We build robots for arc welding and sell them through dealers and system integrators. Their customers weld frames, seats and trailers in small cells. They need a six-axis welding robot arm that reaches over a full-size fixture, carries a torch and gets its wrist between the clamps. It works in spatter, dust and splash, often two shifts a day. Integrators put it on plinths they already own and repair it on site with ordinary tools. It runs from our existing control cabinet.

We have our own machining, sheet-metal, paint and assembly shops. Regular suppliers cover castings, forgings, mouldings, gears, heat treatment, drives and electronics.

| Need | Target or limit |
|---|---|
| Volume | 1,000 a year |
| Load at tool face | 8 kg, its centre up to 150 mm ahead and 100 mm off axis |
| Wire feeder on the arm, near the elbow | 10 kg |
| Reach, turning axis to wrist centre | 2,013 mm |
| Working sweep round the foot | full circle, no blind sector |
| Speed | three main axes at least 150°/s, wrist axes at least 360°/s |
| Repeatability | ±0.05 mm |
| Surroundings | IP65, 5 to 45 °C |
| Mass without cabinet | at most 300 kg |
| Floor space, fixed connectors included | at most 520 × 420 mm |
| Width across the wrist | at most 180 mm |
| Plinth | four M20 screws on a 310 mm square |
| Tool face | ISO 9409-1-50-7-M6 |
| Supply | 400 V three-phase, through the cabinet |
| Motor change | any motor from outside, no other drive removed |
| Cost to build, without cabinet | at most €12,000 |

## Design

**What the shoulder has to hold**

The worst case is the arm straight out and level. I split the reach into a 160 mm shoulder offset, a 980 mm link arm and a forearm 860 mm long, set 150 mm above the elbow. That gives 160 + 980 + √(860² + 150²) = 2,013 mm. The tool face lies 153 mm past the wrist centre, so the load's centre is 2.16 m from the shoulder: 8 × 9.81 × 2.16 = 170 Nm. The feeder, 1.1 m out, adds 108 Nm. I estimate everything beyond the shoulder at 77 kg with its centre 0.9 m out, or 680 Nm. The total is about 960 Nm, and the estimate must be checked on the scales.

**One motor size for two big axes**

A 9 Nm motor straight onto a 41:1 reducer gives less than 370 Nm. A larger motor would do it, but the cost limit favours repeating parts. A spur pair of 95 and 28 teeth in front of the reducer makes 139:1, and 9 × 139 × 0.85 ≈ 1,060 Nm. About 100 Nm is left in hand. At 175°/s the motor runs at 4,060 rpm, under its 4,500.

The first axis needs its middle free for cables, so its motor must stand aside anyway. The same motor and centre gear serve there, with a hollow cycloidal reducer, at 121:1 and up to 200°/s. Its bearings are rated for 3,920 Nm of tilt, and the level arm puts about 1,100 Nm on them at rest.

The elbow has a 4 Nm motor on its axis and a 121:1 reducer, good for about 400 Nm and 190°/s. The tool load asks 8 × 9.81 × 1.18 = 93 Nm of it. The feeder adds 12 Nm, and even 77 kg centred 0.35 m beyond the elbow only 264 Nm.

**Keeping motors out of the wrist**

Motors in the wrist would need no long shafts. But each is 170 mm long before its reducer, which leaves no room inside 180 mm. Moving three 2 kg motors a metre outward would also cost 59 Nm of the shoulder's 100. So they sit behind the elbow and drive three nested shafts through the forearm. The outer two motors come in by toothed belts and the middle one by a coupling.

The 17 × 12 mm middle tube runs at up to 5,805 rpm. Pinned over its free 0.73 m it would whirl near 4,700 rpm. Two thin ball bearings therefore guide it inside the 28 × 23 mm outer tube. I estimate the first whirl then at 8,600 rpm, still to be tested. Both tubes are located at the wrist and float at the rear, because over 40 K the aluminium forearm grows about 0.3 mm more than the steel.

The wrist body carries a slim head between the two cheeks of a fork. A strain-wave reducer bends the fork. A belt under one side cover takes the last axis forward to a 50:1 reducer behind the tool flange. Across both covers the wrist is 158 mm wide. The load's lever about the bend is √(303² + 100²) = 319 mm, or 25 Nm, against 44 Nm rated there and 70 Nm on the forearm's axis. Tool rotation needs 7.8 Nm of its 26. A hollow wrist would hide the torch hose, but would be wider and dearer, so the hose runs outside.

**A full circle with an end stop**

A fixed 18 mm post met by a 24 mm finger at 225 mm radius would block 42/225 rad, or 11°. The post therefore slides 42 mm each way in the base, between buffers, and the axis turns ±185°. At peak torque the finger takes 2,030/0.225 = 9 kN. In a crash at full speed it twists for good and is replaced, held by one cross bolt and a set screw. Whether it then stops the arm must be worked out before release. The shoulder and elbow have polyurethane buffers 1° beyond their working ranges.

**Iron below, aluminium above**

Base and column are ductile iron sand castings. Only the first axis moves the column's mass, and iron is cheap and stiff. Weldments would need jigs, stress relief and much the same machining. Above the shoulder, each kilogram at the elbow costs 9.6 Nm, so the link arm, arm housing, forearm and wrist are sand-cast A356 aluminium, with one fork cheek milled from 6061. The link arm is a closed box with 11 mm walls, cored through two windows that also admit the cables. At 1,000 a year sand patterns pay and large dies don't. The small side covers, two to a robot, are die-cast. Sand castings get about 1.2° of draft on most faces that stay as cast, and machining stock at every fit.

Centre gears and pinions are hobbed 42CrMo4 with hardened teeth. Sheet-steel plates and brackets are laser-cut, which needs no press tool. Reducers, motors, bevel pairs, belts, bearings and seals are bought.

**Cables, oil and dirt**

The harness enters at the rear of the base and rises through a steel tube of 60 mm bore in the first reducer. About 0.7 m of free cable takes the twist. A loop outside the base would be simpler, but would snag and sit in the spatter. Conduits carry the cables past the shoulder and elbow. No wiring enters the forearm or wrist.

Lip seals and O-rings keep oil in the gear rooms, and foam gaskets close the belt rooms. A sealed hood covers the board that reads the six resolvers.

**Building and repairing it**

The column is built onto its reducer and lowered onto the base. Then come the cable tube, first motor, shoulder drive, link arm and arm housing. The outer tube goes in from behind, the wrist follows with the middle tube, and then come the first rear belt, the centre shaft, the fork, the second rear belt, the motor plate and the three rear motors. The harness is plugged in last; split entry frames let it pass with its plugs on.

Each motor comes off with its own screws and two plugs. Hex keys do for that, but zeroing takes a probe and the wrist's bearings a press, so repair with ordinary tools stays open until a kit and exchange units are worked out. The shoulder and elbow motors need their oil drained first. The arm must be propped, since a motor takes its brake with it. An improvised prop could slip and drop the arm on the fitter, so a rated one, and seats for it on the link arm and arm housing, must be added before release. The model has neither the prop nor its seats yet. Still to be worked out are how the prop stands beside plinths of any height, how it holds an arm that a dead motor has left leaning forward or back, and where the two castings take its load. With the arm level, the shoulder's 960 Nm puts 960/0.98 = 980 N on a prop under the elbow. The outer rear motors slide ±0.9 mm to tension their belts, checked through plugged ports.

**Check against the brief**

- Volume: sand castings, laser-cut sheet and bought drives suit it. Whether our shops and the suppliers have the capacity is still to be checked.
- Load and feeder: met at rest by calculation, except at the shoulder, where it isn't shown: the tenth in hand rests on an estimated mass and leaves out heat. If weighing and the motor's rating at 45 °C use it up, the spur pair must be geared lower. Starting peaks of 2,030, 2,450 and 1,100 Nm exceed the first three reducers' ratings of 1,176, 1,600 and 600 Nm, and the last axis's 44 Nm exceeds its reducer's 26, so their life at two shifts must be worked out, then tested; where it falls short, the drives' peaks must be cut.
- Reach: met, 2,013 mm.
- Sweep: met, 370° where 360° is needed.
- Speed: met, 175°/s on the slowest main axis (limit 150) and 430°/s on the slowest wrist axes (limit 360).
- Repeatability: to be tested. The spur teeth stay as hobbed and hardened, and 0.08 mm of play there is 0.05 mm at full reach on the first axis. This is the weakest point against the target; if the test fails, the teeth must be ground and meshed closer.
- IP65 and temperature: to be tested.
- Mass: met, 260 kg of 300 kg, which leaves 40 kg for the cables.
- Floor space: met, 463 × 370 mm of 520 × 420 mm.
- Wrist width: met, 158 mm of 180 mm.
- Plinth and tool face: met, M20 holes on a 310 mm square and seven M6 on a 50 mm circle.
- Supply: 400 V three-phase, but whether the cabinet's drives suit these motors and the resolver board is still to be checked.
- Motor change: missed. Every motor comes off from outside with no other drive removed, but the shoulder and elbow motors can't be changed safely until the rated prop and its seats are worked out and added.
- Cost: not costed; a priced parts list must show at most €12,000. The shared motors and centre gear, sand castings, laser-cut sheet and outside hose serve it.

design.py (build123d, millimetres) builds the pieces and their assembly, and ends with product, the parts list, where each made piece names the folder of its shop programs. Its other words: bodies: what moves as one, the first standing still; joins: how the copies of a body hold; joints: a tree, each at 0 in the pose drawn; stops: copies that meet at the end of a range; couples: gears, screws, belts and cables; cables: drawn only; order: each copy with the way it comes from, and how far; show: about six seconds of the product at work; stands: false if it is held, hung or bolted down; mounted: what a wall, door or bench holds; yearly: how many are made in a year; spec: the ratings, loads, sizes and flows of such a product; drives: what moves each axis; tools: tool points with their payload. Part 1 of 5:

FILE: design.py
import math
from functools import cache
from typing import NamedTuple

from build123d import *


# ---------------------------------------------------------------- words for sizes

PITCH = {3: 0.5, 4: 0.7, 5: 0.8, 6: 1.0, 8: 1.25, 10: 1.5, 12: 1.75}  # ISO 261 coarse
TAP_DRILL = {3: 2.5, 4: 3.3, 5: 4.2, 6: 5.0, 8: 6.8, 10: 8.5, 12: 10.2}
CLEARANCE = {3: 3.4, 4: 4.5, 5: 5.5, 6: 6.6, 8: 9.0, 10: 11.0, 20: 22.0}  # ISO 273 medium
CAP_HEAD = {3: (5.5, 2.5), 4: (7, 3), 5: (8.5, 4), 6: (10, 5), 8: (13, 6), 10: (16, 8), 12: (18, 10), 20: (30, 17)}  # ISO 4762: across, key
BUTTON_HEAD = {5: (9.5, 2.75, 3), 6: (10.5, 3.3, 4)}  # ISO 7380: across, high, key
SUNK_HEAD = 2.24  # ISO 10642: across, in diameters
POINT = 0.3  # a 118 degree drill's point, in diameters
WAYS = {"+X": (1, 0, 0), "-X": (-1, 0, 0), "+Y": (0, 1, 0), "-Y": (0, -1, 0), "+Z": (0, 0, 1), "-Z": (0, 0, -1)}


def facing(way, x=0, y=0, z=0):
    """The plane through a point that looks that way; its first axis is X, or Y if it looks along X."""
    return Plane((x, y, z), x_dir=(0, 1, 0) if "X" in way else (1, 0, 0), z_dir=WAYS[way])


def polar(radius, angle):
    return radius * math.cos(math.radians(angle)), radius * math.sin(math.radians(angle))


def ring(radius, count, start=0):
    return [polar(radius, start + 360 * k / count) for k in range(count)]


def groups(radius, count, each, step, start):
    """Evenly spaced groups on a circle, with each holes step degrees apart."""
    return [polar(radius, start + 360 * g / count + step * (k - (each - 1) / 2)) for g in range(count) for k in range(each)]


def corners(u, v):
    return [(u, v), (-u, v), (-u, -v), (u, -v)]


class Bolts(NamedTuple):
    """A screwed joint. face: where the pieces meet, looking at the heads; grip: from there to the heads' seat; pins: places of locating pins; relief: how far below the face the thread begins."""
    face: Plane
    spots: list
    size: int
    grip: float
    length: float
    head: str = "ISO4762"
    pins: list = []
    pin: int = 0
    relief: float = 0

    @property
    def thread(self):
        return math.ceil(self.length - self.grip + 1.5 * PITCH[self.size])

    @property
    def pilot(self):
        return self.thread + math.ceil(2 * PITCH[self.size])

    @property
    def places(self):
        return [self.face.location * Pos(u, v) for u, v in self.spots]

    @property
    def pin_places(self):
        return [self.face.location * Pos(u, v) for u, v in self.pins]

    @property
    def dowels(self):
        """A spigot or a round dowel centres the joint; its last pin only sets it round that centre, and is a diamond pin."""
        return self.pins[:-1]

    @property
    def diamonds(self):
        return self.pins[-1:]

    def at(self, place):
        """The same joint, seen from the frame in which its own frame stands at place."""
        return self._replace(face=Plane(place * self.face.location))


class Seat(NamedTuple):
    """A round machined recess under a face, with its lead-in; cored: the hole that is there before."""
    face: Plane
    d: float
    depth: float
    cored: float = 0
    lead: float = 0.5


class Skim(NamedTuple):
    """A machined face: all stock over it goes, within a rectangle (u, v) or between two diameters."""
    face: Plane
    size: tuple
    round: bool = False
    stock: float = 4


class Flats(NamedTuple):
    """Four screw pockets round a limb's axis, half way between its sides: floors at that distance, from x0 to x1."""
    floor: float
    x0: float
    x1: float
    width: float
    corner: float = 0


class Gear(NamedTuple):
    module: float
    teeth: int
    width: float
    backlash: float  # off each tooth

    @property
    def pitch_r(self):
        return self.module * self.teeth / 2

    @property
    def tip_r(self):
        return self.pitch_r + self.module


class Pulley(NamedTuple):
    """For an HTD 5M belt; the teeth run from z0 to z1."""
    teeth: int
    z0: float
    z1: float

    @property
    def tip_r(self):
        return round(self.teeth * 5 / (2 * math.pi) - 0.57, 2)


class Motor(NamedTuple):
    """A square servomotor with an IEC 60072 flange, brake and resolver."""
    name: str
    side: float
    length: float
    flange: float
    spigot: float
    circle: float
    screw: int
    screw_length: int
    shaft: float
    shaft_length: float
    key: float
    cord: float
    stalk: float
    grams: int
    o_ring: float
    hole: float
    washer: float = 0

    @property
    def bolts(self):
        return Bolts(facing("-Z"), ring(self.circle / 2, 4, 45), self.screw, self.flange + self.washer, self.screw_length)

    @property
    def key_top(self):
        return self.shaft / 2 + 0.375 * self.key

    @property
    def sockets(self):
        """Mouths of the power and the resolver socket; both look toward the flange."""
        return [Pos(self.side / 2 + self.stalk, way * max(14, self.side / 6), 42 - self.length) for way in (1, -1)]


class Keyed(NamedTuple):
    """A shaft with a low parallel key on its +X side."""
    shaft: float

    @property
    def key(self):
        return KEY[0]

    @property
    def floor(self):
        return self.shaft / 2 - KEY_SEAT

    @property
    def key_top(self):
        return self.floor + KEY[1]


class Cycloid(NamedTuple):
    """A two-stage cycloidal reducer; z runs from its output face toward the motor."""
    name: str
    body_r: float
    flange_r: float
    flange: tuple
    length: float
    carrier_r: float
    hollow_r: float
    crank_circle: float
    crank_r: float
    sun_r: float
    seal_r: float
    case: Bolts
    output: Bolts
    grams: int


class Wave(NamedTuple):
    """A strain-wave reducer with a crossed-roller bearing, an output seal and two bearings for its input; z runs from its mounting face toward the output."""
    name: str
    outside: list
    spline_r: float
    output_r: float
    output: tuple
    bore_r: float
    hub_r: float
    grams: int


# ---------------------------------------------------------------- axes and pose

SHOULDER_X, SHOULDER_Z, LINK_LENGTH, FOREARM_RISE, FOREARM_LENGTH, HAND_LENGTH = 160, 520, 980, 150, 860, 153
POSE = {"A1": -70, "A2": -105, "A3": 90, "A4": 0, "A5": 3, "A6": 0}  # in the controller's angles
RANGE = {"A1": (-185, 185), "A2": (-185, 65), "A3": (-138, 175), "A4": (-350, 350), "A5": (-130, 130), "A6": (-350, 350)}

BASE = Rot(0, 0, -90)  # in every link's frame x is forward, y is to the robot's left and z is up
COLUMN = BASE * Rot(0, 0, -POSE["A1"])
LINK = COLUMN * Pos(SHOULDER_X, 0, SHOULDER_Z) * Rot(0, POSE["A2"], 0)
ARM = LINK * Pos(LINK_LENGTH, 0, 0) * Rot(0, POSE["A3"], 0)
FOREARM = ARM * Pos(0, 0, FOREARM_RISE)
WRIST = FOREARM * Pos(FOREARM_LENGTH, 0, 0) * Rot(-POSE["A4"], 0, 0)
SWING = WRIST * Rot(0, POSE["A5"], 0)
HAND = SWING * Pos(HAND_LENGTH, 0, 0) * Rot(-POSE["A6"], 0, 0)

STOCK, RIDGE_STOCK, DRAFT = 3, 5.5, 1.2  # on castings: machining allowance, the same at the parting of a wide face, and degrees from the parting
SLIP, HUB_PLAY, BEARING_FIT = 0.1, 0.05, 0.008  # on the diameter: play of a spigot, play in a hub that is screwed or bonded on, and interference of a bearing's rings
FLOAT, END_ROOM = 0.02, 0.5  # the seat of a floating bearing is so much over its size, and leaves so much behind it
DIAMOND = (0.75, 1.7)  # half diagonals of a diamond pin's head, in radii: toward the spigot or dowel that centres its joint, and across; they leave two lands of a third of its diameter
KEY_PLAY, FLAT_DEPTH = 0.2, 1  # over a key; of the flats on shafts
KEY, KEY_SEAT = (5, 3, 12), 1.9  # DIN 6885-3 A, and the depth of its seat
RING_CORD, RING_GROOVE = 2, (1.5, 3)  # an O-ring on a spigot; its groove: depth, width
SHIM, LARGE_SHIM, SMALL_SHIM = 0.5, (17, 21), (8, 11)  # each mitre gear's shim is picked to set its mesh
NOTCH, MARK = 1.5, (2.381, 6)  # depth of a V-notch for zeroing; a witness mark: width, length
GROOVE_WIDTH, GROOVE_DEPTH = 3.2, 2.1  # of a pulley's teeth
BELT_WIDTH, BELT_BACK = 9, 1.6
SHAFT_COLLAR = 4  # a hub stops so far from its motor's flange
THIN_SHEET, SHEET, THICK_SHEET, HEAVY_SHEET = 1.52, 3.04, 4.76, 6.35  # 16 and 11 gauge, 3/16 and 1/4 inch
STRETCH = 3.5  # the threads under the sheet brackets begin so deep, and their screws stretch over more than a diameter
FOAM, LIMITER = 1.5, (5.3, 10, 1)  # a gasket as cut, and the ISO 7089 washer down to which it is squeezed
GASKET, GASKET_HOLE = LIMITER[2], LIMITER[1] + 0.5
OIL_PLUG = Bolts(Plane.XY, [(0, 0)], 10, 0, 10, "ISO4026")  # set with thread sealant
EARTH_SCREW = Bolts(Plane.XY, [(0, 0)], 6, 1, 10, "ISO7380")  # holds a toothed lug on bare metal
CLIP_SCREW, CLIP_WIDTH, CLIP_WALL, SMALL_CLIP = Bolts(Plane.XY, [(0, 0)], 6, 2, 10, "ISO7380"), 15, 2.5, 22  # rubber-lined cable clips, DIN 3016

# ---------------------------------------------------------------- bought drives

LARGE = Motor("servomotor 126 square, 2.6 kW, 9 Nm at standstill, 4500 rpm at most, with 24 V brake, resolver and thermal protector", 126, 233, 11, 110, 130, 8, 25, 24, 50, 8, 2.5, 17, 11000, 112, 9)
MEDIUM = Motor("servomotor 96 square, 1.3 kW, 4 Nm at standstill, 4500 rpm at most, with 24 V brake, resolver and thermal protector", 96, 215, 9, 80, 100, 6, 20, 19, 40, 6, 2.5, 17, 5800, 82, 6.6)
SMALL = Motor("servomotor 60 square, 0.55 kW, 1.3 Nm at standstill, 6000 rpm at most, with 24 V brake, resolver and thermal protector", 60, 170, 7, 50, 70, 4, 16, 11, 30, 4, 1.5, 34, 2000, 55, 5.8, 1.6)
MOTOR_WASHER = (4.3, 12)  # DIN 7349

POWER_PLUG, RESOLVER_PLUG = 56, 48  # lengths
FIRST_GROUP = 5  # degrees from a cycloidal reducer's x to its first group of output screws
HEAVY_CASE = Bolts(facing("-Z", z=65), ring(118, 20), 10, 22, 40, pins=[polar(118, 9)], pin=8)
HEAVY_OUTPUT = Bolts(facing("-Z"), groups(78, 3, 7, 13, FIRST_GROUP), 10, 20, 35, pins=[polar(78, FIRST_GROUP + 60)], pin=8)
A1_REDUCER = Cycloid("hollow cycloidal reducer, size 120C, 36.75:1, 1176 Nm, main bearings for 3920 Nm of tilt", 106, 129, (43, 65), 90, 88, 36, 62, 9, 42, 60,
                     HEAVY_CASE, HEAVY_OUTPUT._replace(spots=groups(78, 3, 5, 18, FIRST_GROUP)), 22000)
A2_REDUCER = Cycloid("cycloidal reducer, size 160N, 41:1, 1600 Nm", 106, 129, (43, 65), 90, 88, 14, 48, 10, 16, 60, HEAVY_CASE, HEAVY_OUTPUT, 22000)
A3_REDUCER = Cycloid("cycloidal reducer, size 60N, 121:1, 600 Nm", 82, 100, (21, 38), 62, 66, 12, 37, 7, 14, 40,
                     Bolts(facing("-Z", z=38), ring(91, 36), 6, 17, 30, pins=[polar(91, 5)], pin=4),
                     Bolts(facing("-Z"), groups(54, 3, 6, 15.5, FIRST_GROUP), 8, 15, 25, pins=[polar(54, FIRST_GROUP + 60)], pin=6), 9000)
A4_REDUCER = Wave("hollow strain wave reducer, high-torque size 25, 80:1, 82 Nm, 178 Nm peak, sealed and oil-filled, with input bearings",
                  [(42, -30, 0.5), (42, 0), (60.5, 0, 0.5), (60.5, 21, 0.5)], 32, 48, (10, 26), 14, 19, 1900)
A5_REDUCER = Wave("flat strain wave reducer, size 25, 80:1, 44 Nm, 96 Nm peak, with input bearings", [(38, -9, 0.5), (38, 0), (49, 0, 0.5), (49, 15, 0.5)], 32, 35, (7, 18), 6, 10, 1050)
A6_REDUCER = Wave("strain wave reducer, size 17, 50:1, 26 Nm, with input bearings", [(30, -25, 0.5), (30, 0), (40.5, 0, 0.5), (40.5, 4, 0.5)], 21.5, 26, (-5, 6), 12, 6, 600)
INPUT_BEARING, WAVE_SEAL, WAVE_GROOVE_Z = (4.5, 5), (3, 2.5), -7  # height and width of their input bearings and output seals; where the O-ring's groove begins
RATIO = {"A1": 36.75, "A2": 41, "A3": 121, "A4": 80, "A5": 80, "A6": 50}
BEARINGS = {"60/28": (28, 52, 12), "6002": (15, 32, 9), "6003": (17, 35, 10), "6703": (17, 23, 4), "6800": (10, 19, 5), "698": (8, 19, 6), "6806": (30, 42, 7), "6816": (80, 100, 10),
            "6908": (40, 62, 12), "MR128": (8, 12, 3.5), "63001": (12, 28, 12)}
BONDED_BEARINGS = ("MR128", "698", "6703")  # no press reaches them in the forearm's nested shafts: their inner rings slide on, and are set with retaining compound

# ---------------------------------------------------------------- base

DRUM_R, DRUM_WALL, RIM_R, RIM_Z, BASE_TOP = 182, 10, 185, 258, 282
RIM_WALL = 9  # thinner than the drum, so that it freezes first
FOOT_HALF, FOOT_TOP, FOOT_RELIEF, RELIEF_HALF = 185, 25, 6, 96
DECK_UNDER, DECK_TOP, DECK_PAD_R = 175, 199, 110
BOX_REAR, BOX_HALF, BOX_TOP, BOX_WINDOW = -241, 115, 258, (88, 34, 222)  # the window: half width, from, to
A1_PLACE = Pos(0, 0, DECK_UNDER + A1_REDUCER.output.grip)
ANCHORS = Bolts(Plane.XY, corners(155, 155), 20, 24, 27)  # their shanks end at the floor
ANCHOR_SPOT, ANCHOR_WASHER = 40, (21, 37, 3)  # ISO 7089
BASE_SOLE = Skim(facing("-Z", x=-28), (440, 380), stock=6)
BASE_RELIEFS = [Skim(facing("-Z", x=x, z=FOOT_RELIEF), size, stock=FOOT_RELIEF) for x, size in ((-28, (440, 2 * RELIEF_HALF)), (0, (2 * RELIEF_HALF, 380)))]
BASE_RIM = Skim(facing("+Z", z=BASE_TOP), (2 * RIM_R + 4, 2 * (DRUM_R - DRUM_WALL) - 8), True)
BASE_BACK = Skim(facing("-X", x=BOX_REAR, z=132), (2 * BOX_HALF + 6, 280), stock=6)
DECK_PAD = Skim(facing("+Z", z=DECK_TOP), (2 * DECK_PAD_R + 10, 156), True, STOCK + 1)  # the A1 reducer's case turns 1 over it
DECK_PILOT = Seat(facing("+Z", z=DECK_TOP), 2 * A1_REDUCER.carrier_r, DECK_TOP - A1_PLACE.position.Z, 60)
DECK_FACE = Seat(facing("-Z", z=DECK_UNDER - STOCK), 182, STOCK, 60, 0)
TUBE_D, TUBE_BORE, TUBE_FLANGE, TUBE_TOP = 68, 60, (94, 6), 363.5
DECK_BORE = Seat(facing("-Z", z=DECK_UNDER), TUBE_D, A1_REDUCER.output.grip, 60, 1)
TUBE_RING, TUBE_GROOVE = (65, 2), (8, 3)  # an O-ring keeps the oil from running down the tube; its groove: from, width
DECK_SUMP = Seat(DECK_PILOT.face.offset(-DECK_PILOT.depth), 116, 2, TUBE_D - 8, 0)  # leads the oil from the reducer's bore to the drain
A1_DRAIN = OIL_PLUG._replace(face=DECK_BORE.face, spots=[(0, 53.5)], size=8)  # a hose leads from here to a plug in the side of the box
A1_OUTLET = OIL_PLUG._replace(face=facing("-Y", -166, -BOX_HALF, 60), size=A1_DRAIN.size)
OUTLET_WALL, NIPPLE = BOX_HALF - BOX_WINDOW[0], (8, 5, 18)  # a hose nipple's thread, hexagon and whole height
NIPPLES = [A1_DRAIN.places[0], A1_OUTLET.face.offset(-OUTLET_WALL).reverse().location]
BASE_EARTH = DECK_BORE.face.location * Pos(polar(66, FIRST_GROUP + 180)) * Rot(0, 0, 180)
DECK_HOLES, TOOLING_HOLE = ring(150, 8, 22.5), 8.5  # drain the deck, and hold the casting on the mill
TUBE_BOLTS = Bolts(facing("-Z", z=DECK_UNDER), ring(42, 4, 45), 5, TUBE_FLANGE[1], 16)
EARTH_BOLT = Bolts(facing("+X", x=FOOT_HALF - 1, z=17), [(0, 0)], 6, 0, 6, "ISO7380")
EARTH_SPOT = Seat(facing("+X", x=FOOT_HALF + 1, z=17), 14, 2, lead=0)

PLATE_SIZE, PLATE_Z = (226, 240), 129  # connector plate
PLATE = facing("-X", BOX_REAR - GASKET, 0, PLATE_Z).location
PLATE_BOLTS = Bolts(facing("+Z", z=-GASKET), corners(102, 107) + [(102, 0), (-102, 0), (0, 107), (0, -107)], 5, GASKET + THICK_SHEET, 12, "ISO7380")
POWER_INLET_AT, POWER_INLET_CUT = (0, 55), (112, 36)  # Han 24 B bulkhead housing
DATA_INLET_AT, DATA_INLET_CUT = (54, -50), 20  # M23 flange socket
POWER_INLET_BOLTS = Bolts(facing("+Z", *POWER_INLET_AT, THICK_SHEET), corners(65, 16), 4, 5, 10)
DATA_INLET_BOLTS = Bolts(facing("+Z", *DATA_INLET_AT, THICK_SHEET), corners(12, 12), 3, 3, 8)
BOARD_SIZE, BOARD_THICK, BOARD_AT, STANDOFF = (148, 96), 1.6, (0, -20), (4.2, 10)
BOARD_HOLES = corners(70, 44) + [(0, 44), (0, -44), (70, 0), (-70, 0)]
BOARD_WINDOW = (DATA_INLET_CUT + 4, [(DATA_INLET_AT[0] - BOARD_AT[0], BOARD_AT[1] - DATA_INLET_AT[1])])  # lets the data inlet through
BOARD_BOLTS = Bolts(facing("-Z", *BOARD_AT, THICK_SHEET - STANDOFF[1]), BOARD_HOLES, 3, BOARD_THICK, 8)
BOARD_SOCKETS, BOARD_INLET = [(22 * k - 55, -16) for k in range(6)], (26, 42)
HOOD_SIZE, HOOD_ROOM, HOOD_DEPTH, HOOD_HEIGHT, HOOD_REBATE = (172, 176, 10), (156, 150, 10), 42, 48, 3.5  # seals the board and the backs of both inlets in; length, width, corner
HOOD_AT = (0, 2)
HOOD = PLATE * facing("-Z", *HOOD_AT).location
HOOD_BOLTS = Bolts(facing("-Z"), corners(60, 83.5) + [(0, 83.5), (0, -83.5)], 4, THICK_SHEET, 12)
BONDED_SEAL = (4.1, 7.2, 1)  # under the heads of the hood's screws, which pass the plate inside its gasket
ENTRY_SIZE, ENTRY_HEIGHT = (147, 58, 4), 17  # split frames close round the finished cables, whose plugs pass the cut-outs under them; for the cut-out of a Han 24 B
ENTRIES = {"Power": Pos(0, HOOD_AT[1] - POWER_INLET_AT[1], HOOD_HEIGHT), "Signal": Pos(0, 8, HOOD_HEIGHT)}
ENTRY_BOLTS = POWER_INLET_BOLTS._replace(face=Plane.XY, size=5, grip=ENTRY_HEIGHT, length=22)
LARGE_LEAD, SMALL_LEAD, SIGNAL_LEAD, EARTH_LEAD = 9, 7.5, 5.5, 4
GROMMETS = {"Power": [(d, 18 * k - 45, -8) for k, d in enumerate(2 * [LARGE_LEAD] + 4 * [SMALL_LEAD])] + [(EARTH_LEAD, u, 9) for u in (0, -30, 30)],
            "Signal": [(SIGNAL_LEAD, 18 * k - 45, 0) for k in range(6)]}

STOP_X, STOP_TRAVEL, STOP_FOOT, STOP_POST = -222, 42, (26, 14, 48), (18, 40)  # the trailing stop lets A1 turn past 180 degrees; its foot: width, height, length
STOP_BUFFER, STOP_STROKE = (STOP_FOOT[0], 30, 8), 18  # cellular, so it needs no room to bulge: width, length, corner
STOP_POCKET, STOP_POCKET_DEPTH = (STOP_FOOT[0] + 1, 2 * (STOP_TRAVEL + STOP_BUFFER[1]) + STOP_FOOT[2], STOP_BUFFER[2]), STOP_FOOT[1] + 0.3
STOP_PAD = Skim(facing("+Z", STOP_X + 4, 0, BOX_TOP), (60, 2 * BOX_HALF + 6), stock=6)
STOP_BUFFER_Y = STOP_TRAVEL + (STOP_FOOT[2] + STOP_BUFFER[1]) / 2
STOP_COVER = [(-19, -114, -6), (29, -114, -6), (29, 114, -6), (-19, 114, -6)]
STOP_BOLTS = Bolts(facing("+Z", STOP_X, 0, BOX_TOP), [(0, 104), (0, -104), (20, 23), (20, -23), (20, 56), (20, -56)], 6, HEAVY_SHEET, 16, "ISO10642")  # the inner four stand where the slider's heel lifts

# ---------------------------------------------------------------- column

DISC_UNDER, DISC_TOP, DISC_R = 285, 317, 185
SKIRT_UNDER, SKIRT_R = A1_PLACE.position.Z + A1_REDUCER.flange[1], 131
DOME_TOP, DOME_R, DOME_FOOT_R, HUMP = 394, 112, 140, (-36, 110, 391)  # the hump: x, radius, top
SIDE_PAD, REAR_PAD, FRONT_LUG = (92, 186), (-190, 55), (197, 48)
DISC_HOLES = [(118, 118), (118, -118), (-162, 45), (-162, -45)]  # hold the casting on the mill
GEAR_ROOM_R, GEAR_ROOM_TOP, PINION_FLOOR = 101, 343, 294
TUNNEL_HALF, TUNNEL_MOUTH = 40, (-152, 326, 384)  # the cables' way under the hump, through which the motor plugs pass; its mouth: x, from, to
TUNNEL_FLOOR, TUNNEL_ROOF, TUNNEL_WALL = 371, 402, 8
TUNNEL = [(39, TUNNEL_FLOOR, -3), (39, TUNNEL_ROOF, -10), (-124, TUNNEL_ROOF, -24), (-140, TUNNEL_MOUTH[2]), (TUNNEL_MOUTH[0], TUNNEL_MOUTH[2]), TUNNEL_MOUTH[:2], (-114, TUNNEL_MOUTH[1], -4),
          (-112, TUNNEL_FLOOR, -24)]
VAULT = [(52, DISC_TOP - 6), (52, TUNNEL_ROOF + TUNNEL_WALL), (-128, TUNNEL_ROOF + TUNNEL_WALL, -28), (-147, TUNNEL_MOUTH[2] + 5, -6), (-147, DISC_TOP - 6)]  # its roof
CENTRE_GEAR, PINION = Gear(2, 95, 20, 0.04), Gear(2, 28, 24, 0.04)  # matched pairs with 0.08 of play, which is 0.05 at full reach
CENTRE_GEAR_Z, CENTRE_GEAR_BORE, PINION_WASHER, PINION_HUB_R = 313, 86, (8.4, 30, 5), 20
A1_MOTOR_ANGLE, A1_MOTOR_Z, PEDESTAL_R, PEDESTAL_FLANGE = 134, 438, 58, 17
A1_MOTOR_AT = polar(CENTRE_GEAR.pitch_r + PINION.pitch_r, A1_MOTOR_ANGLE)
A1_MOTOR = Pos(*A1_MOTOR_AT, A1_MOTOR_Z) * Rot(180, 0, 0) * Rot(0, 0, -90)
A1_PINION_END = A1_MOTOR_Z - CENTRE_GEAR_Z + 2
A1_BEARING_Z = 345  # a floating bearing carries the A1 pinion just over its teeth
A1_BEARING_SEAT = Seat(facing("+Z", *A1_MOTOR_AT, A1_BEARING_Z + 21), BEARINGS["6908"][1] + FLOAT, 28, 56, 0)
CENTRE_GEAR_BOLTS = Bolts(Plane.XY, ring(49, 6), 6, 14, 22)
CENTRE_GEAR_WEB = (116, 6)
SHOULDER_R, SHOULDER_FACE, SHOULDER_BACK, SHOULDER_WALL = 131, -20, 62, 9
A2_MOTOR_ANGLE, A2_MOTOR_Y, A2_GEAR_Y, A2_BEARING_Y, PINION_CASE_R, PINION_ROOM_R = 205, 80, 30, 45, 46, 35
A2_MOTOR_AT = tuple(Vector(SHOULDER_X, SHOULDER_Z) + Vector(polar(CENTRE_GEAR.pitch_r + PINION.pitch_r, A2_MOTOR_ANGLE)))[:2]
A2_PINION_END = A2_MOTOR_Y - A2_GEAR_Y + 2
A2_PLACE = facing("+Y", 0, SHOULDER_FACE - A2_REDUCER.flange[1], 0).location
SHOULDER = Pos(SHOULDER_X, 0, SHOULDER_Z)
A2_MOTOR = facing("-Y", A2_MOTOR_AT[0], A2_MOTOR_Y, A2_MOTOR_AT[1]).location * Rot(0, 0, -90)
WEB, WEB_SIDES = [(48, 340), (48, 400, -30), (30, 470), (160, 470), (200, 404), (142, 380, -15), (116, 340)], (-44, 17)
CROWN = [(140, 560), (146, 655, -4), (252, 648, -4), (256, 560)]
COLUMN_SOLE = Skim(facing("-Z", z=SKIRT_UNDER), (2 * SKIRT_R + 6, 2 * GEAR_ROOM_R - 6), True, 6)
DISC_SOLE = Skim(facing("-Z", z=DISC_UNDER), (2 * (SIDE_PAD[1] + 26), 2 * SKIRT_R + 6), True, 6)
A1_CASE_SEAT = Seat(COLUMN_SOLE.face, 2 * A1_REDUCER.body_r, 26, 2 * GEAR_ROOM_R, 1)
SUN_BEARING_SEAT = Seat(facing("-Z", z=GEAR_ROOM_TOP), BEARINGS["6816"][1] + FLOAT, 12, 64)
TUBE_SEAL = (TUBE_D, 85, 8)  # DIN 3760
LINER_BORE, LINER_FLANGE, LINER_TOP, LINER_SKIRT = 52, 3, 9, 30  # turns with the column and keeps the cables off the standing tube; the tube's seal holds it up
TUBE_SEAL_SEAT = Seat(facing("-Z", z=GEAR_ROOM_TOP + 12), TUBE_SEAL[1], TUBE_SEAL[2] + 1 + LINER_FLANGE, 64)
LINER_Z = TUBE_SEAL_SEAT.face.origin.Z + TUBE_SEAL_SEAT.depth - LINER_FLANGE
TUBE_WAY = Seat(facing("-Z", z=LINER_Z + LINER_FLANGE), TUBE_D + 6, 10, 64, 0)
A1_MOTOR_FACE = Skim(facing("+Z", *A1_MOTOR_AT, A1_MOTOR_Z), (LARGE.side + 4, LARGE.side + 4))
A1_MOTOR_SEAT = Seat(A1_MOTOR_FACE.face, LARGE.spigot, 5, 2 * PINION_ROOM_R)
A2_FACE = Skim(facing("-Y", SHOULDER_X, SHOULDER_FACE, SHOULDER_Z), (2 * SHOULDER_R + 3, 2 * GEAR_ROOM_R - 6), True)
A2_CASE_SEAT = Seat(A2_FACE.face, 2 * A2_REDUCER.body_r, 26, 2 * GEAR_ROOM_R, 1)
A2_BEARING_SEAT = Seat(facing("-Y", SHOULDER_X, A2_BEARING_Y - 1, SHOULDER_Z), BEARINGS["6002"][1] + FLOAT, BEARINGS["6002"][2] + 1 + END_ROOM)
A2_BEARING_RELIEF = Seat(A2_BEARING_SEAT.face.offset(-A2_BEARING_SEAT.depth), 27, 1, lead=0)
A2_MOTOR_FACE = Skim(facing("+Y", A2_MOTOR_AT[0], A2_MOTOR_Y, A2_MOTOR_AT[1]), (LARGE.side + 4, LARGE.side + 4))
A2_MOTOR_SEAT = Seat(A2_MOTOR_FACE.face, LARGE.spigot, 5, 2 * PINION_ROOM_R)
FINGER_D, FINGER_Z, FINGER_ROOT, FINGER_X, FINGER_TIP, FINGER_BEND, FINGER_DROOP = 24, 348, 106, 225, 267, 30, 15
FINGER_KNEE, FINGER_BOSS = 166, (142, 21)
FINGER_SEAT = Seat(facing("+X", x=FINGER_BOSS[0], z=FINGER_Z), FINGER_D + 0.5, FINGER_BOSS[0] - FINGER_ROOT + 0.5)
# The finger bears the drive's whole torque; at full speed it twists for good, which takes the energy, and is renewed.
CROSS_BOLT = Bolts(facing("+Y", 121, -FINGER_D / 2 - 6, FINGER_Z), [(0, 0)], 12, 88, 110)  # grade 12.9, in double shear through the finger
CROSS_BOLT_SEAT, CROSS_BOLT_HOLE = CROSS_BOLT.face.offset(CROSS_BOLT.grip), CROSS_BOLT.size + 0.2
CROSS_BOSS, CROSS_BOSS_REACH = [(x, FINGER_Z + z, -10) for x, z in ((107, -14), (141.5, -14), (141.5, 14), (107, 14))], 54  # its reach on the thread's side
FINGER_SCREW = Bolts(facing("-Y", FINGER_BOSS[0] - 8, -CROSS_BOSS_REACH, FINGER_Z), [(0, 0)], 8, -2, 40, "ISO4026")  # takes up the play
PAD_HOLES = Bolts(facing("-Y", 0, -SIDE_PAD[1], 300), [(57, 0), (-57, 0)], 12, 0, 18)
CLAMP_R, CLAMP_BORE, CLAMP_WIDTH, CONDUIT_D = 36, 43, 30, 42  # holder for NW 36 corrugated conduit
CLAMP_BOLTS = Bolts(facing("-Z"), [(0, 11), (0, -11)], 5, SHEET, 12, "ISO7380")
LOWER_PAD = Skim(facing("+Z", 58, -166, DISC_TOP + 5), (72, 50), stock=6)
LOWER_BRACKET = [(-42, -184, -5), (84, -184, -5), (84, -146, -5), (20, -146), (0, -148), (-42, -148, -5)]
LOWER_BRACKET_BOLTS = Bolts(facing("+Z", z=DISC_TOP + 5), [(44, -162), (70, -162)], 6, SHEET, 16, relief=STRETCH)
LOWER_CLAMP = Pos(-18, -167, DISC_TOP + 5 + SHEET) * Rot(0, 0, -15)
COLUMN_EARTH_SPOT = Seat(facing("+Z", 25, 168, DISC_TOP + 1), 15, 2, lead=0)
COLUMN_EARTH = COLUMN_EARTH_SPOT.face.offset(-COLUMN_EARTH_SPOT.depth).location * Rot(0, 0, 180)
COLUMN_CLIP = facing("-X", A1_MOTOR_AT[0] - PEDESTAL_R - 2, A1_MOTOR_AT[1], 362).location * Rot(0, 0, 90)
OIL_BOSS = (44, 438, 17, -22)  # x, z, radius, face
A1_FILLER, A1_FILLER_WAY = OIL_PLUG._replace(face=facing("-X", A1_MOTOR_AT[0] - PEDESTAL_R, A1_MOTOR_AT[1], 405)), 26
PINION_DRAIN, PINION_DRAIN_WAY = OIL_PLUG._replace(face=facing("-Y", OIL_BOSS[0], OIL_BOSS[3], OIL_BOSS[1])), 40  # empties the A2 pinion's pocket
A2_PLUGS = OIL_PLUG._replace(face=facing("+Y", SHOULDER_X, SHOULDER_BACK + 2, SHOULDER_Z), spots=ring(90, 2, 90))

# Zeroing. A1 to A3: the probe's stylus passes through a cartridge on one link into a notch on the other, at A1 = 0, A2 = -90 and A3 = 90.
# A4 and A5: a setting pin joins two reamed holes at 0. A6: two witness marks meet at 0.
GAUGE_HEAD, GAUGE_THREAD, GAUGE_NECK, GAUGE_BORE = (13, 9), (8, 10), (6.2, 2.5), 3
ZERO = {"A2": -90, "A3": 90}
A1_GAUGE_AT, A1_GAUGE_PAD = (180, -11), (166, 190, DISC_TOP + 5)  # radius, angle; x from and to, top
A1_GAUGE = Bolts(facing("+Z", *polar(*A1_GAUGE_AT), A1_GAUGE_PAD[2] - 0.55), [(0, 0)], GAUGE_THREAD[0], 0, GAUGE_THREAD[1])
A1_GAUGE_WAY = A1_GAUGE_PAD[2] - DISC_UNDER
A1_NOTCH = Plane(Rot(0, 0, A1_GAUGE_AT[1]) * Pos(A1_GAUGE_AT[0] - 2, 0, BASE_TOP)), 20  # place, length
ZERO_PIN_AT, ZERO_PIN = (118, 279), (8, 70)  # stands in the column, and passes clear through the A2 reducer's flange
A2_ZERO = A2_REDUCER.case._replace(spots=[], pins=[polar(*ZERO_PIN_AT)])

# End stops of A2 and A3: two buffers on the link arm meet a block or a boss, so many degrees past each end of the range.
BUFFER, BUFFER_STUD, OVERRUN = (22, 14), Bolts(Plane.XY, [(0, 0)], 6, 0, 10), 1
BLOCK_R, BLOCK_ENDS, BLOCK_HEIGHT, BLOCK_COUNTERBORE, BLOCK_SINK = (107, 131), (66, 96), 62, 17, 10  # under two of the A2 reducer's screws
BLOCK_BOLTS = Bolts(Plane.XY, A2_REDUCER.case.spots[4:6], A2_REDUCER.case.size, BLOCK_HEIGHT - BLOCK_SINK, 90)
BLOCK_PLACE = SHOULDER * A2_PLACE * A2_REDUCER.case.face.offset(A2_REDUCER.case.grip).location
BLOCK = [(*polar(BLOCK_R[0], BLOCK_ENDS[0]), -1), (*polar(BLOCK_R[1], BLOCK_ENDS[0]), -1), (*polar(BLOCK_R[1] + 4, sum(BLOCK_ENDS) / 2), -100), (*polar(BLOCK_R[1], BLOCK_ENDS[1]), -1),
         (*polar(BLOCK_R[0], BLOCK_ENDS[1]), -1), (*polar(BLOCK_R[0] + 4, sum(BLOCK_ENDS) / 2), -100)]

# ---------------------------------------------------------------- link arm

LINK_WALL, LINK_PARTING, LINK_EDGE = 11, -137, 10
SHOULDER_HUB_R, ELBOW_HUB_R = 109, 82
LINK_REAR = [(100, 98), (240, 84), (400, 74), (560, 69), (700, 69), (800, 73), (890, 79)]
LINK_FRONT = [(60, -106), (150, -91), (270, -71), (380, -57), (490, -48), (610, -45), (750, -50), (860, -65), (930, -78)]
LINK_RIDGE = [(-130, -150, 0), (0, -173, 0), (130, -202, 6), (260, -220, 14), (390, -229, 19), (520, -231, 21), (650, -227, 20), (780, -215, 15), (910, -193, 6),
              (1040, -166, 0), (1170, -135, 0)]  # x, y and z of the crease along the outer face
LINK_ROOF = 0.11  # fall of the outer face to each side of the crease
LINK_INNER = [(-130, -108), (40, -114), (170, -125), (400, -131), (700, -131), (900, -129), (1080, -129)]
LOWER_WINDOW_R, LOWER_WINDOW_TIP, UPPER_WINDOW_R, UPPER_WINDOW_END = 94, (70, 52), 67, 892
A3_PLACE = facing("+Y", y=-128).location
ELBOW = Pos(LINK_LENGTH, 0, 0)
PILOT_DEPTH = 4
LOWER_HUB_FACE = Skim(facing("+Y", y=A2_PLACE.position.Y + PILOT_DEPTH), (300, 0), True)
LOWER_PILOT = Seat(LOWER_HUB_FACE.face, 2 * A2_REDUCER.carrier_r, PILOT_DEPTH, lead=1)
LOWER_FLOOR = Skim(facing("-Y", y=A2_PLACE.position.Y - A2_REDUCER.output.grip), (178, 134), True, 2.5)
UPPER_HUB_FACE = Skim(facing("+Y", LINK_LENGTH, A3_PLACE.position.Y + PILOT_DEPTH), (158, 0), True)
UPPER_PILOT = Seat(UPPER_HUB_FACE.face, 2 * A3_REDUCER.carrier_r, PILOT_DEPTH, lead=1)
UPPER_FLOOR = Skim(facing("-Y", LINK_LENGTH, A3_PLACE.position.Y - A3_REDUCER.output.grip), (126, 86), True, 2.5)
LINK_EARTH = LOWER_FLOOR.face.location * Pos(polar(80, FIRST_GROUP - 60)) * Rot(0, 0, 80)
LUG_FACE, ELBOW_LUG_FACE = -106, -104
ELBOW_BOSS, ELBOW_BOSS_ENDS, ELBOW_BOSS_TAPER, ELBOW_BUFFER_Y = (135, 15.5, 23), (-55, -125), 4, -116  # on the arm: radius and angle about A3, and its own radius; y from and to


def flank_of(x, radius, angle, back):
    """(x, z) of a place on a lug's flank, which lies so far beside the ray at that angle from an axis at x."""
    return tuple(Vector(x, 0) + Vector(*polar(radius, angle)) + Vector(*polar(back, angle + 90)))[:2]


def buffer_seat(x, y, radius, angle, back):
    u, v = flank_of(x, radius, angle, back)
    a, b = polar(-math.copysign(1, back), angle + 90)
    return BUFFER_STUD.at(Plane((u, y, v), WAYS["+Y"], (a, 0, b)).location)


BOSS_REACH = BUFFER[1] + ELBOW_BOSS[2] - (ELBOW_BOSS_ENDS[0] - ELBOW_BUFFER_Y) * math.tan(math.radians(ELBOW_BOSS_TAPER))
A2_FLANKS = [(BLOCK_ENDS[1] + RANGE["A2"][1] + OVERRUN, BUFFER[1]), (BLOCK_ENDS[0] + RANGE["A2"][0] - OVERRUN, -BUFFER[1])]
A3_FLANKS = [(ELBOW_BOSS[1] - RANGE["A3"][0] + OVERRUN, BOSS_REACH), (ELBOW_BOSS[1] - RANGE["A3"][1] - OVERRUN + 360, -BOSS_REACH)]
LINK_LUG = [flank_of(0, 96, *A2_FLANKS[0]), (*flank_of(0, 142, *A2_FLANKS[0]), -8), (*polar(146, 200), -60), (*flank_of(0, 134, *A2_FLANKS[1]), -3), flank_of(0, 96, *A2_FLANKS[1])]
ELBOW_LUG = [(*flank_of(LINK_LENGTH, ELBOW_BOSS[0] + by, *A3_FLANKS[k]), -3) for k, by in ((0, -15), (0, 15), (1, 15), (1, -15))]
LINK_BUFFERS = [*(buffer_seat(0, (LUG_FACE + LOWER_HUB_FACE.face.origin.Y) / 2, sum(BLOCK_R) / 2, *f) for f in A2_FLANKS), *(buffer_seat(LINK_LENGTH, ELBOW_BUFFER_Y, ELBOW_BOSS[0], *f) for f in A3_FLANKS)]
A2_GAUGE = Bolts(facing("-Y", y=LUG_FACE), [polar(ZERO_PIN_AT[0], ZERO_PIN_AT[1] + ZERO["A2"])], GAUGE_THREAD[0], 0, GAUGE_THREAD[1])
A2_GAUGE_WAY = LOWER_HUB_FACE.face.origin.Y - LUG_FACE + 1
A3_NOTCH_AT = (134, (A3_FLANKS[0][0] + A3_FLANKS[1][0]) / 2)
A3_NOTCH = Plane(ELBOW * Rot(0, -A3_NOTCH_AT[1], 0) * facing("+Y", A3_NOTCH_AT[0] + 3, ELBOW_LUG_FACE).location), 36
ELBOW_LUG_TOP = Skim(A3_NOTCH[0], (A3_NOTCH[1], 62))
LINK_CLIPS, CLIP_BOSS = [facing("-Y", 96, -141, -34).location * Rot(0, 0, 90), facing("-Y", 906, UPPER_FLOOR.face.origin.Y - 2, -23).location * Rot(0, 0, 90)], (8, 18)  # hold the conduits' ends
BOW_TIES = [Bolts(facing("-Y", 176, -214, 2), [(0, 16), (0, -16)], 6, 0, 9), Bolts(facing("-Y", 834, -213, 9), [(0, 16), (0, -16)], 6, 0, 9)]
LINK_HOLES = [(x, way * z) for x, z in ((112, 8), (108, 22), (898, 12), (901, 36)) for way in (1, -1)]  # hold the casting on the mill
LINK_STUDS = [(893, 55), (888, -50)]

# ---------------------------------------------------------------- arm and forearm (x along A4, from above A3)

ARM_REAR, ARM_FRONT, ARM_WALL, ARM_SPIGOT = -48, 308, 7, (110, 5)
ARM_ROWS = [(-56, 100, 49, 3.2), (-40, 100, 49, 3.2), (10, 97, 52, 3.0), (70, 87, 57, 2.6), (140, 74, 63, 2.3), (200, 69, 67, 2.1), (250, 68, 68, 2), (322, 68, 68, 2)]  # x, half width, half height, fullness
ARM_BORE_R, GEAR_CASE_R, BELT_CASE, BULKHEAD = 44, 43, (184, 62), (24, 42)
ARM_FROM_A3 = Pos(0, 0, -FOREARM_RISE)
ELBOW_R, ELBOW_FACE, ELBOW_BACK, A3_MOTOR_Y = 100, A3_PLACE.position.Y + A3_REDUCER.flange[1], -48, -30
A3_MOTOR = ARM_FROM_A3 * facing("-Y", y=A3_MOTOR_Y).location
ARM_NECK = [(-46, -80), (-46, -22), (70, -22), (80, -110)]
ARM_GUSSET = [(60, -20), (200, -20), (190, -64, -20), (172, -122, -14), (148, -146, -14), (60, -146)]
ARM_LUG = tuple(Vector(*polar(*ELBOW_BOSS[:2])) - Vector(0, FOREARM_RISE))[:2]
EAR_PLACE = ARM_FROM_A3 * Rot(0, -A3_NOTCH_AT[1] - ZERO["A3"], 0) * facing("-Y", A3_NOTCH_AT[0], ELBOW_BACK - 6).location  # carries the A3 cartridge
EAR, EAR_THICK = [(-42, -20), (13, -12, -9), (13, 12, -9), (-42, 20)], 30
ARM_BOSSES, ARM_BOSS_D, ARM_BOSS_TOP = [(x, y) for x in (34, 184) for y in (-36, 36)], 26, 66
ARM_BOSS_FACES = [Skim(facing("+Z", x, y, ARM_BOSS_TOP), (ARM_BOSS_D + 4, 0), True) for x, y in ARM_BOSSES]
ARM_BOSS_HOLES = Bolts(facing("+Z", z=ARM_BOSS_TOP), ARM_BOSSES, 8, 0, 8)
ARM_PAD = Skim(facing("-Y", 208, -76, -26), (90, 26))
ARM_PAD_BOLTS = Bolts(ARM_PAD.face, [(-32, 0), (-9, 0)], 6, SHEET, 16, relief=STRETCH)
ARM_PAD_HOLES = Bolts(ARM_PAD.face, [(11, 0), (35, 0)], 6, 0, 9)
ARM_BACK = Skim(facing("-X", x=ARM_REAR), (210, 106), stock=8)
ARM_BEARING_SEAT = Seat(facing("-X", x=BULKHEAD[0] - 1), BEARINGS["60/28"][1] + FLOAT, BEARINGS["60/28"][2] + 2.5, 38)
ARM_SPIGOT_FACE = Skim(facing("+X", x=ARM_FRONT + ARM_SPIGOT[1]), (142, 80), True, 8)
ARM_FRONT_FACE = Skim(facing("+X", x=ARM_FRONT), (142, ARM_SPIGOT[0] - SLIP), True, ARM_SPIGOT[1])
ARM_FLATS = Flats(52.3, 253, 296, 100)
A3_FACE = Skim(facing("-Y", 0, ELBOW_FACE, -FOREARM_RISE), (2 * ELBOW_R + 3, 146), True)
A3_CASE_SEAT = Seat(A3_FACE.face, 2 * A3_REDUCER.body_r, 25, 152, 1)
A3_MOTOR_FACE = Skim(facing("+Y", 0, A3_MOTOR_Y, -FOREARM_RISE), (136, 66), True)
A3_MOTOR_SEAT = Seat(A3_MOTOR_FACE.face, MEDIUM.spigot, 22, 70)
A3_PLUGS, A3_PLUG_WAY = [OIL_PLUG.at(ARM_FROM_A3 * Rot(0, turn, 0) * facing("-X", y=-58).offset(ELBOW_R - 0.5).location) for turn in (0, -60)], 26
A3_GAUGE = Bolts(Plane(EAR_PLACE).reverse(), [(0, 0)], GAUGE_THREAD[0], 0, GAUGE_THREAD[1])
UPPER_CLAMP_AT = (216, -98, -86)
UPPER_CLAMP = Pos(*UPPER_CLAMP_AT) * Pos(0, 0, CLAMP_R) * Rot(180, 0, 0) * Rot(0, 0, 90)
BRACKET_LEG, BRACKET_FOOT, BRACKET_BEND = (166, 209, -15), (238, -114), 3  # x from and to, top; x to, y to; inner radius

MOTOR_PLATE = 9.53  # 3/8 inch
BELT_CENTRES = 65  # of the A4 and the A5 belt
WRIST_MOTOR_Y = {"A4": BELT_CENTRES, "A5": -BELT_CENTRES, "A6": 0}
BELT_SETTING = SMALL.hole - SMALL.screw  # the A4 and A5 motors slide so far, on their screws and in their seats, to take up their belts
WRIST_MOTORS = [facing("+X", ARM_REAR - MOTOR_PLATE, y).location * Rot(0, 0, -90) for y in WRIST_MOTOR_Y.values()]
MOTOR_PLATE_BOLTS = Bolts(facing("-X", x=ARM_REAR), corners(18, 40) + corners(50, 40), 5, MOTOR_PLATE, 20, pins=[(34, 40), (-34, 40)], pin=4)
MOTOR_GASKET, MOTOR_GROOVE = (2.3, 3.5), 3.97  # how far its middle runs outside the opening, and its width
MOTOR_PULLEY, A4_MOTOR_PULLEY, TUBE_PULLEY, A4_PULLEY = Pulley(26, 11, 23), Pulley(26, 24.5, 36.5), Pulley(26, 7.5, 18.5), Pulley(26, 0, 11)
TUBE_PULLEY_X, A4_PULLEY_X, COUPLING_X, SMALL_HUB_R = -54, -33, -46, 11
BELT_X = {"A4": A4_PULLEY_X + A4_PULLEY.z0 + 1, "A5": TUBE_PULLEY_X + TUBE_PULLEY.z0 + 1}
BELT_PORTS = Bolts(facing("+Z", z=50), [(x + BELT_WIDTH / 2, math.copysign(34, WRIST_MOTOR_Y[axis])) for axis, x in BELT_X.items()], 8, -3, 10, "ISO4026")  # for a hook and the tension meter
COUPLING = (20, 30)
OUTER_TUBE, MIDDLE_TUBE, CENTRE_SHAFT_D = (28, 23 + FLOAT), (17, 12 + FLOAT), 8
OUTER_TUBE_X, MIDDLE_TUBE_X, CENTRE_SHAFT_X = (9, 697), (-14.5, FOREARM_LENGTH - 22), (-25, FOREARM_LENGTH - 8)
OUTER_KEYED, MIDDLE_KEYED = Keyed(OUTER_TUBE[0]), Keyed(MIDDLE_TUBE[0])
OUTER_KEYS, MIDDLE_KEYS = (OUTER_TUBE_X[0] + 7.5, OUTER_TUBE_X[1] - 13), (MIDDLE_TUBE_X[0] + 7.5, MIDDLE_TUBE_X[1] - 7.5)  # x of their middles
CENTRE_FLATS = (9, 7)

SHAFT_GUIDES = (30, 300, 570)  # ball bearings in the middle tube's broached bore put the centre shaft's first whirl at 13000 rpm
TUBE_GUIDES = (110, 420)  # thin ball bearings in the outer tube's broached bore keep the middle tube from whirling

CONE_REAR, CONE_FRONT, CONE_SPIGOT, EXTENSION_FLANGE = 420, 705, (80, 5), 10
EXTENSION_BOLTS = Bolts(facing("-X", x=ARM_FRONT), groups(60, 4, 4, 12, 45), 5, ARM_FRONT - ARM_FLATS.x1, 22, pins=[(0, 61)], pin=4)
EXTENSION_PIN = Bolts(facing("+X", x=ARM_FRONT), [], 5, 0, 0, pins=[(u, -v) for u, v in EXTENSION_BOLTS.pins], pin=EXTENSION_BOLTS.pin)
CONE_BOLTS = Bolts(facing("-X", x=CONE_REAR), ring(50, 20, 9), 5, EXTENSION_FLANGE, 25, pins=[(0, 50)], pin=4)
CONE_OUTSIDE = [(63, CONE_REAR), (62, 450, -60), (45, 622, -110), (60.5, 692, -30), (60.5, CONE_FRONT)]
CONE_INSIDE = [(33, 448, -6), (50, 474, -10), (37, 622, -60), (38, 660)]
CONE_VENTS = (449, 7, 11)  # x, diameter, depth
CONE_FLATS = Flats(47.3, 660, 695, 90)
A4_PLACE = facing("+X", x=CONE_FRONT).location
A4_CASE_BOLTS = Bolts(facing("-Z"), groups(53.5, 4, 4, 11, 45), 4, CONE_FRONT - CONE_FLATS.x1, 20, pins=[(0, 54)], pin=4)
CONE_PIN = Bolts(Plane.XY, [], 4, 0, 0, pins=[(u, -v) for u, v in A4_CASE_BOLTS.pins], pin=A4_CASE_BOLTS.pin)
ARM_RING, CONE_RING, CRUSH = (ARM_SPIGOT[0], 1), (CONE_SPIGOT[0], 1.5), 1.4  # O-rings in the corners of both spigots, under chamfers of so many cords

# ---------------------------------------------------------------- wrist (x from the wrist centre)

WRIST_REAR, HEAD_R, HEAD_HALF, HEAD_ROOM = -133, 54, 38, (33, -23)  # the room: radius, floor
WRIST_OUTSIDE = [(60, WRIST_REAR), (60, -126, -8), (44, -102, -45), (35, -78, -60), (35, -25)]
WRIST_FLATS = Flats(36.3, -121, -72, 26, 3.2)
A4_OUTPUT_X = CONE_FRONT + A4_REDUCER.output[1] - FOREARM_LENGTH
A4_OUTPUT_BOLTS = Bolts(facing("+X", x=A4_OUTPUT_X), groups(41.5, 4, 2, 14, 45), 5, WRIST_FLATS.x0 - A4_OUTPUT_X, 16)
WRIST_BACK = Skim(facing("-X", x=WRIST_REAR), (124, 18), True, 6)
WRIST_PILOT = Seat(WRIST_BACK.face, 2 * A4_REDUCER.output_r, A4_OUTPUT_X - WRIST_REAR, 24)
WRIST_BEARING_X, WRIST_VOID = -37, [(12, -116), (25, -112, -4), (25, -84, -20), (24, -64, -4), (12, -58)]
WRIST_BORE = Seat(facing("-X", x=A4_OUTPUT_X), BEARINGS["6003"][1], WRIST_BEARING_X - A4_OUTPUT_X, 24)
WRIST_THROAT = Seat(facing("-X", x=WRIST_BEARING_X), 30, 9, 24, 0)
SPACER = (WRIST_BORE.d - HUB_PLAY, 26, WRIST_BORE.depth - 2 * BEARINGS["6003"][2])
SPACER_X, SPACER_GROOVE_Z = A4_OUTPUT_X + BEARINGS["6003"][2], SPACER[2] - 7
MIDDLE_SEAL, CENTRE_SEAL, CROSS_SEAL = (17, 28, 7), (8, 12, 3), (10, 16, 4)  # keep the head's oil from the forearm and the belts
A4_OUTPUT_RING = (62, 2)
SETTING_PIN = 4
A4_ZERO = Bolts(facing("+X", x=WRIST_REAR), [], 4, 22, 0, pins=[(0, 55)], pin=SETTING_PIN)
HEAD_FACES = [Skim(facing(way, y=HEAD_HALF * WAYS[way][1]), (2 * HEAD_R + 3, 0), True) for way in ("+Y", "-Y")]
A5_PLACE = HEAD_FACES[0].face.location
A5_CASE_SEAT = Seat(HEAD_FACES[0].face, 2 * A5_REDUCER.outside[0][0], 10, 2 * HEAD_ROOM[0])
A5_CASE_BOLTS = Bolts(Plane.XY, ring(44, 8, 22.5), 4, 10.5, 20, pins=[(44, 0)], pin=SETTING_PIN)
A5_ZERO = Bolts(facing("+Z", z=A5_REDUCER.output[1] - 2), [], 4, 8, 0, pins=A5_CASE_BOLTS.pins, pin=SETTING_PIN)  # in the cheek, over the dowel's hole
A5_OUTPUT_BOLTS = Bolts(facing("+Z", z=A5_REDUCER.output[1]), ring(21, 8, 22.5), 5, 6, 14)
HEAD_PLUG = Bolts(facing("-Z", z=1 - HEAD_R), [(0, 0)], 10, 0, 10, "ISO4026")
LARGE_MITRE, SMALL_MITRE = Gear(1.5, 26, 7, 0.015), Gear(1.25, 18, 5, 0.015)  # lapped spiral pairs, shimmed to 0.03 of play; their teeth are drawn straight
SMALL_MITRE_SEAT, WHEEL_SEAT, WHEEL_STUB = 15, HEAD_HALF + A5_REDUCER.outside[0][1] - 0.5, 13  # from the apex to the shoulder under the shim
CARTRIDGE_D, CARTRIDGE_NOSE, CARTRIDGE_FLANGE, CARTRIDGE_END = 30, -22, (54, 4), 14
CARTRIDGE_BOLTS = Bolts(Plane.XY, ring(21.5, 4, 45), 4, CARTRIDGE_FLANGE[1], 12, "ISO10642")
CARTRIDGE_GROOVE_Z, BELT_SPAN = -9, 90
IDLER_AT, ECCENTRIC, ECCENTRIC_HEAD, IDLER_LIFT = (45, 9), 1.5, (16, 13, 3), 2  # a roller on an eccentric takes up 1.8 of the A6 belt's length each way; its head: diameter, flats, height
ECCENTRIC_BOLT = Bolts(Plane.XY, [(ECCENTRIC, 0)], 5, IDLER_LIFT + BEARINGS["63001"][2] + ECCENTRIC_HEAD[2], 25, "ISO7380")
CARTRIDGES = [facing("-Y", x, -HEAD_HALF).location for x in (0, BELT_SPAN)]
HEAD_BORE = Seat(HEAD_FACES[1].face, CARTRIDGE_D, HEAD_HALF + HEAD_ROOM[1] + 1)
WRIST_PULLEY, CROSS_SHAFT_END = Pulley(24, 2.5, 14), 34
GUIDE_BOLTS = Bolts(facing("+Z", z=WRIST_PULLEY.z1), ring(12.5, 3, 60), 3, THIN_SHEET, 6)

CHEEK_OUT, NEAR_CHEEK_IN, FAR_CHEEK_IN, BRIDGE_R = 62, 43.5, 40, 31
CHEEK = [(-37, 53, -34), (136, 47, -33), (136, -47, -33), (-37, -53, -34)]
FAR_CHEEK_R, FAR_COVER_X = 55, -14
NOSE_R, NOSE_END = 41, 137
NOSE = [(0, 72), (22, 72, -12), (NOSE_R, 104, -25), (NOSE_R, NOSE_END + STOCK + 1), (0, NOSE_END + STOCK + 1)]
A6_PLACE = facing("+X", x=NOSE_END).location
NOSE_FACE = Skim(facing("+X", x=NOSE_END), (2 * NOSE_R + 2, 0), True, 6)
A6_CASE_SEAT = Seat(NOSE_FACE.face, 60, 25.5, 54)
MITRE_ROOM = Seat(facing("+X", x=NOSE_END - 25.5), 32, 38, 26, 0)
A6_CASE_BOLTS = Bolts(Plane.XY, ring(36, 12, 15), 4, 4, 12)
CHEEK_FACE = Skim(facing("-Y", 50, -CHEEK_OUT), (184, 112), stock=5)
BRIDGE_FACE = Skim(facing("+Y", 100, FAR_CHEEK_IN), (84, 70))
BELT_FLOOR, BELT_ROOM_R = -HEAD_HALF - CARTRIDGE_END, 25
IDLER = facing("-Y", IDLER_AT[0], BELT_FLOOR, IDLER_AT[1]).location
NOSE_PLUG, NOSE_PLUG_WAY, NOSE_PLUG_HOLE = OIL_PLUG._replace(face=facing("+Y", BELT_SPAN, FAR_CHEEK_IN)), 30, 12  # fills the front mitres' room through the cheek
NOSE_MARK = A6_PLACE * Pos(0, NOSE_R)
SUPPORT_SEAT = Seat(facing("+Y", y=-NEAR_CHEEK_IN), BEARINGS["6806"][1] + FLOAT, -BELT_FLOOR - NEAR_CHEEK_IN, lead=1)  # right through the cheek, which slides over its bearing
CARTRIDGE_RECESS = Seat(facing("-Y", BELT_SPAN, -CHEEK_OUT), CARTRIDGE_FLANGE[0] + 1, CHEEK_OUT - HEAD_HALF, lead=0)
CARTRIDGE_SEAT = Seat(facing("-Y", BELT_SPAN, -HEAD_HALF), CARTRIDGE_D, HEAD_HALF - 4)
CHEEK_BOLTS = Bolts(facing("+Y", BELT_SPAN, FAR_CHEEK_IN), corners(15, 18), 5, 15, 25, pins=[(-23, 0), (0, 23)], pin=4)
CHEEK_RECESS = Seat(facing("-Y", y=FAR_CHEEK_IN), 2 * A5_REDUCER.outside[-1][0] + 2, 14, lead=0)
CHEEK_PILOT = Seat(facing("-Y", y=FAR_CHEEK_IN + 14), 2 * A5_REDUCER.output_r, 2)
COVER_RIDGE, COVER_ROOF, COVER_WALL, COVER_BOSS = 16, 0.17, 2.6, 15
COVER_RIM = [(0, 1), (6, 1.7), (12, 3.8), (18, 8)]  # height, and how far the wall has leant in
COVER_SEAT = 5
COVER_BOLTS = Bolts(Plane.XY, [(45, 33), (45, -33)], 5, GASKET + COVER_SEAT, 14)
COVERS = [facing("-Y", y=-CHEEK_OUT).location, facing("+Y", FAR_COVER_X, CHEEK_OUT).location]

FLANGE_D, FLANGE_THICK, FLANGE_BORE, FLANGE_SPIGOT = 63, 10, (31.5, 6), (2 * A6_REDUCER.bore_r, 2.5)  # ISO 9409-1-50-7-M6
TOOL_HOLES = Bolts(Plane.XY, ring(25, 8, 90)[1:], 6, 0, FLANGE_THICK, pins=[(0, 25)], pin=6)
FLANGE_BOLTS = Bolts(facing("+Z", z=-FLANGE_THICK), ring(21.5, 8, 22.5), 4, 5.5, 12)
FLANGE_MARK = Pos(0, FLANGE_D / 2)

# ---------------------------------------------------------------- features


def strokes(points, closed=True):
    """Lines (a, b) and arcs (a, middle, b) through corner points; a third number chamfers that corner, or rounds it if negative."""
    path = []
    for k, (x, y, *ease) in enumerate(points):
        here = Vector(x, y)
        if not ease or not closed and k in (0, len(points) - 1):
            path.append((here,))
            continue
        back, on = ((Vector(*points[n % len(points)][:2]) - here).normalized() for n in (k - 1, k + 1))
        half = math.acos(back.dot(on)) / 2
        leg = ease[0] if ease[0] > 0 else -ease[0] / math.tan(half)
        middle = [here + (back + on).normalized() * (ease[0] - ease[0] / math.sin(half))] * (ease[0] < 0)
        path.append((here + back * leg, *middle, here + on * leg))
    out = []
    for k, corner in enumerate(path):
        out += [corner] * (len(corner) > 1)
        if (closed or k < len(path) - 1) and (corner[-1] - (end := path[(k + 1) % len(path)][0])).length > 1e-6:
            out.append((corner[-1], end))
    return out


def outline(points):
    return Face(Wire([Edge.make_line(*s) if len(s) == 2 else Edge.make_three_point_arc(*s) for s in strokes(points)]))


def oblong(u, v, radius=0):
    """A rectangle about the origin."""
    return outline([(x, y, -radius) if radius else (x, y) for x, y in corners(u / 2, v / 2)])


def disc(radius, u=0, v=0):
    return Pos(u, v) * Face(Wire.make_circle(radius))


def spin(profile, plane=Plane.XY, mode=Mode.ADD):
    """Revolves (radius, height) points about the plane's normal."""
    revolve(plane.location * Plane.XZ.location * outline(profile), Axis(plane.origin, plane.z_dir), mode=mode)


def prism(shape, plane, z0, z1, mode=Mode.ADD, taper=0):
    """Extrudes a flat shape from z0 to z1 along the plane's normal."""
    face = plane.offset(z0).location * shape
    face = face if (face.normal_at().dot(plane.z_dir) > 0) == (z1 > z0) else -face
    extrude(face, abs(z1 - z0), taper=taper, mode=mode)


def drafted(shape, plane, z0, z1, mode=Mode.ADD):
    """A prism that is widest in the plane, which is the parting, and leans in to both sides."""
    for end in (z0, z1):
        prism(shape, plane, 0, end, mode, DRAFT)


def roof(ridge, pull="+Y"):
    """An end that stands along the pull gets its draft: two faces that lean away from the parting."""
    reach, across = 260, Vector(WAYS[pull])
    fall = reach * math.tan(math.radians(DRAFT))
    prism(outline([(-reach, -fall), (0, 0), (reach, -fall), (reach, 30), (-reach, 30)]), Plane(ridge.origin, across, across.cross(ridge.z_dir)), -reach, reach, Mode.SUBTRACT)


def drum(profile, plane, pull="+Y"):
    """A round shape whose axis lies on the parting, with both ends drafted."""
    with BuildPart() as shape:
        spin(profile, plane)
        roof(plane.offset(max(p[1] for p in profile) - 0.1), pull)
        roof(plane.offset(min(p[1] for p in profile) + 0.1).reverse(), pull)
    return shape.part
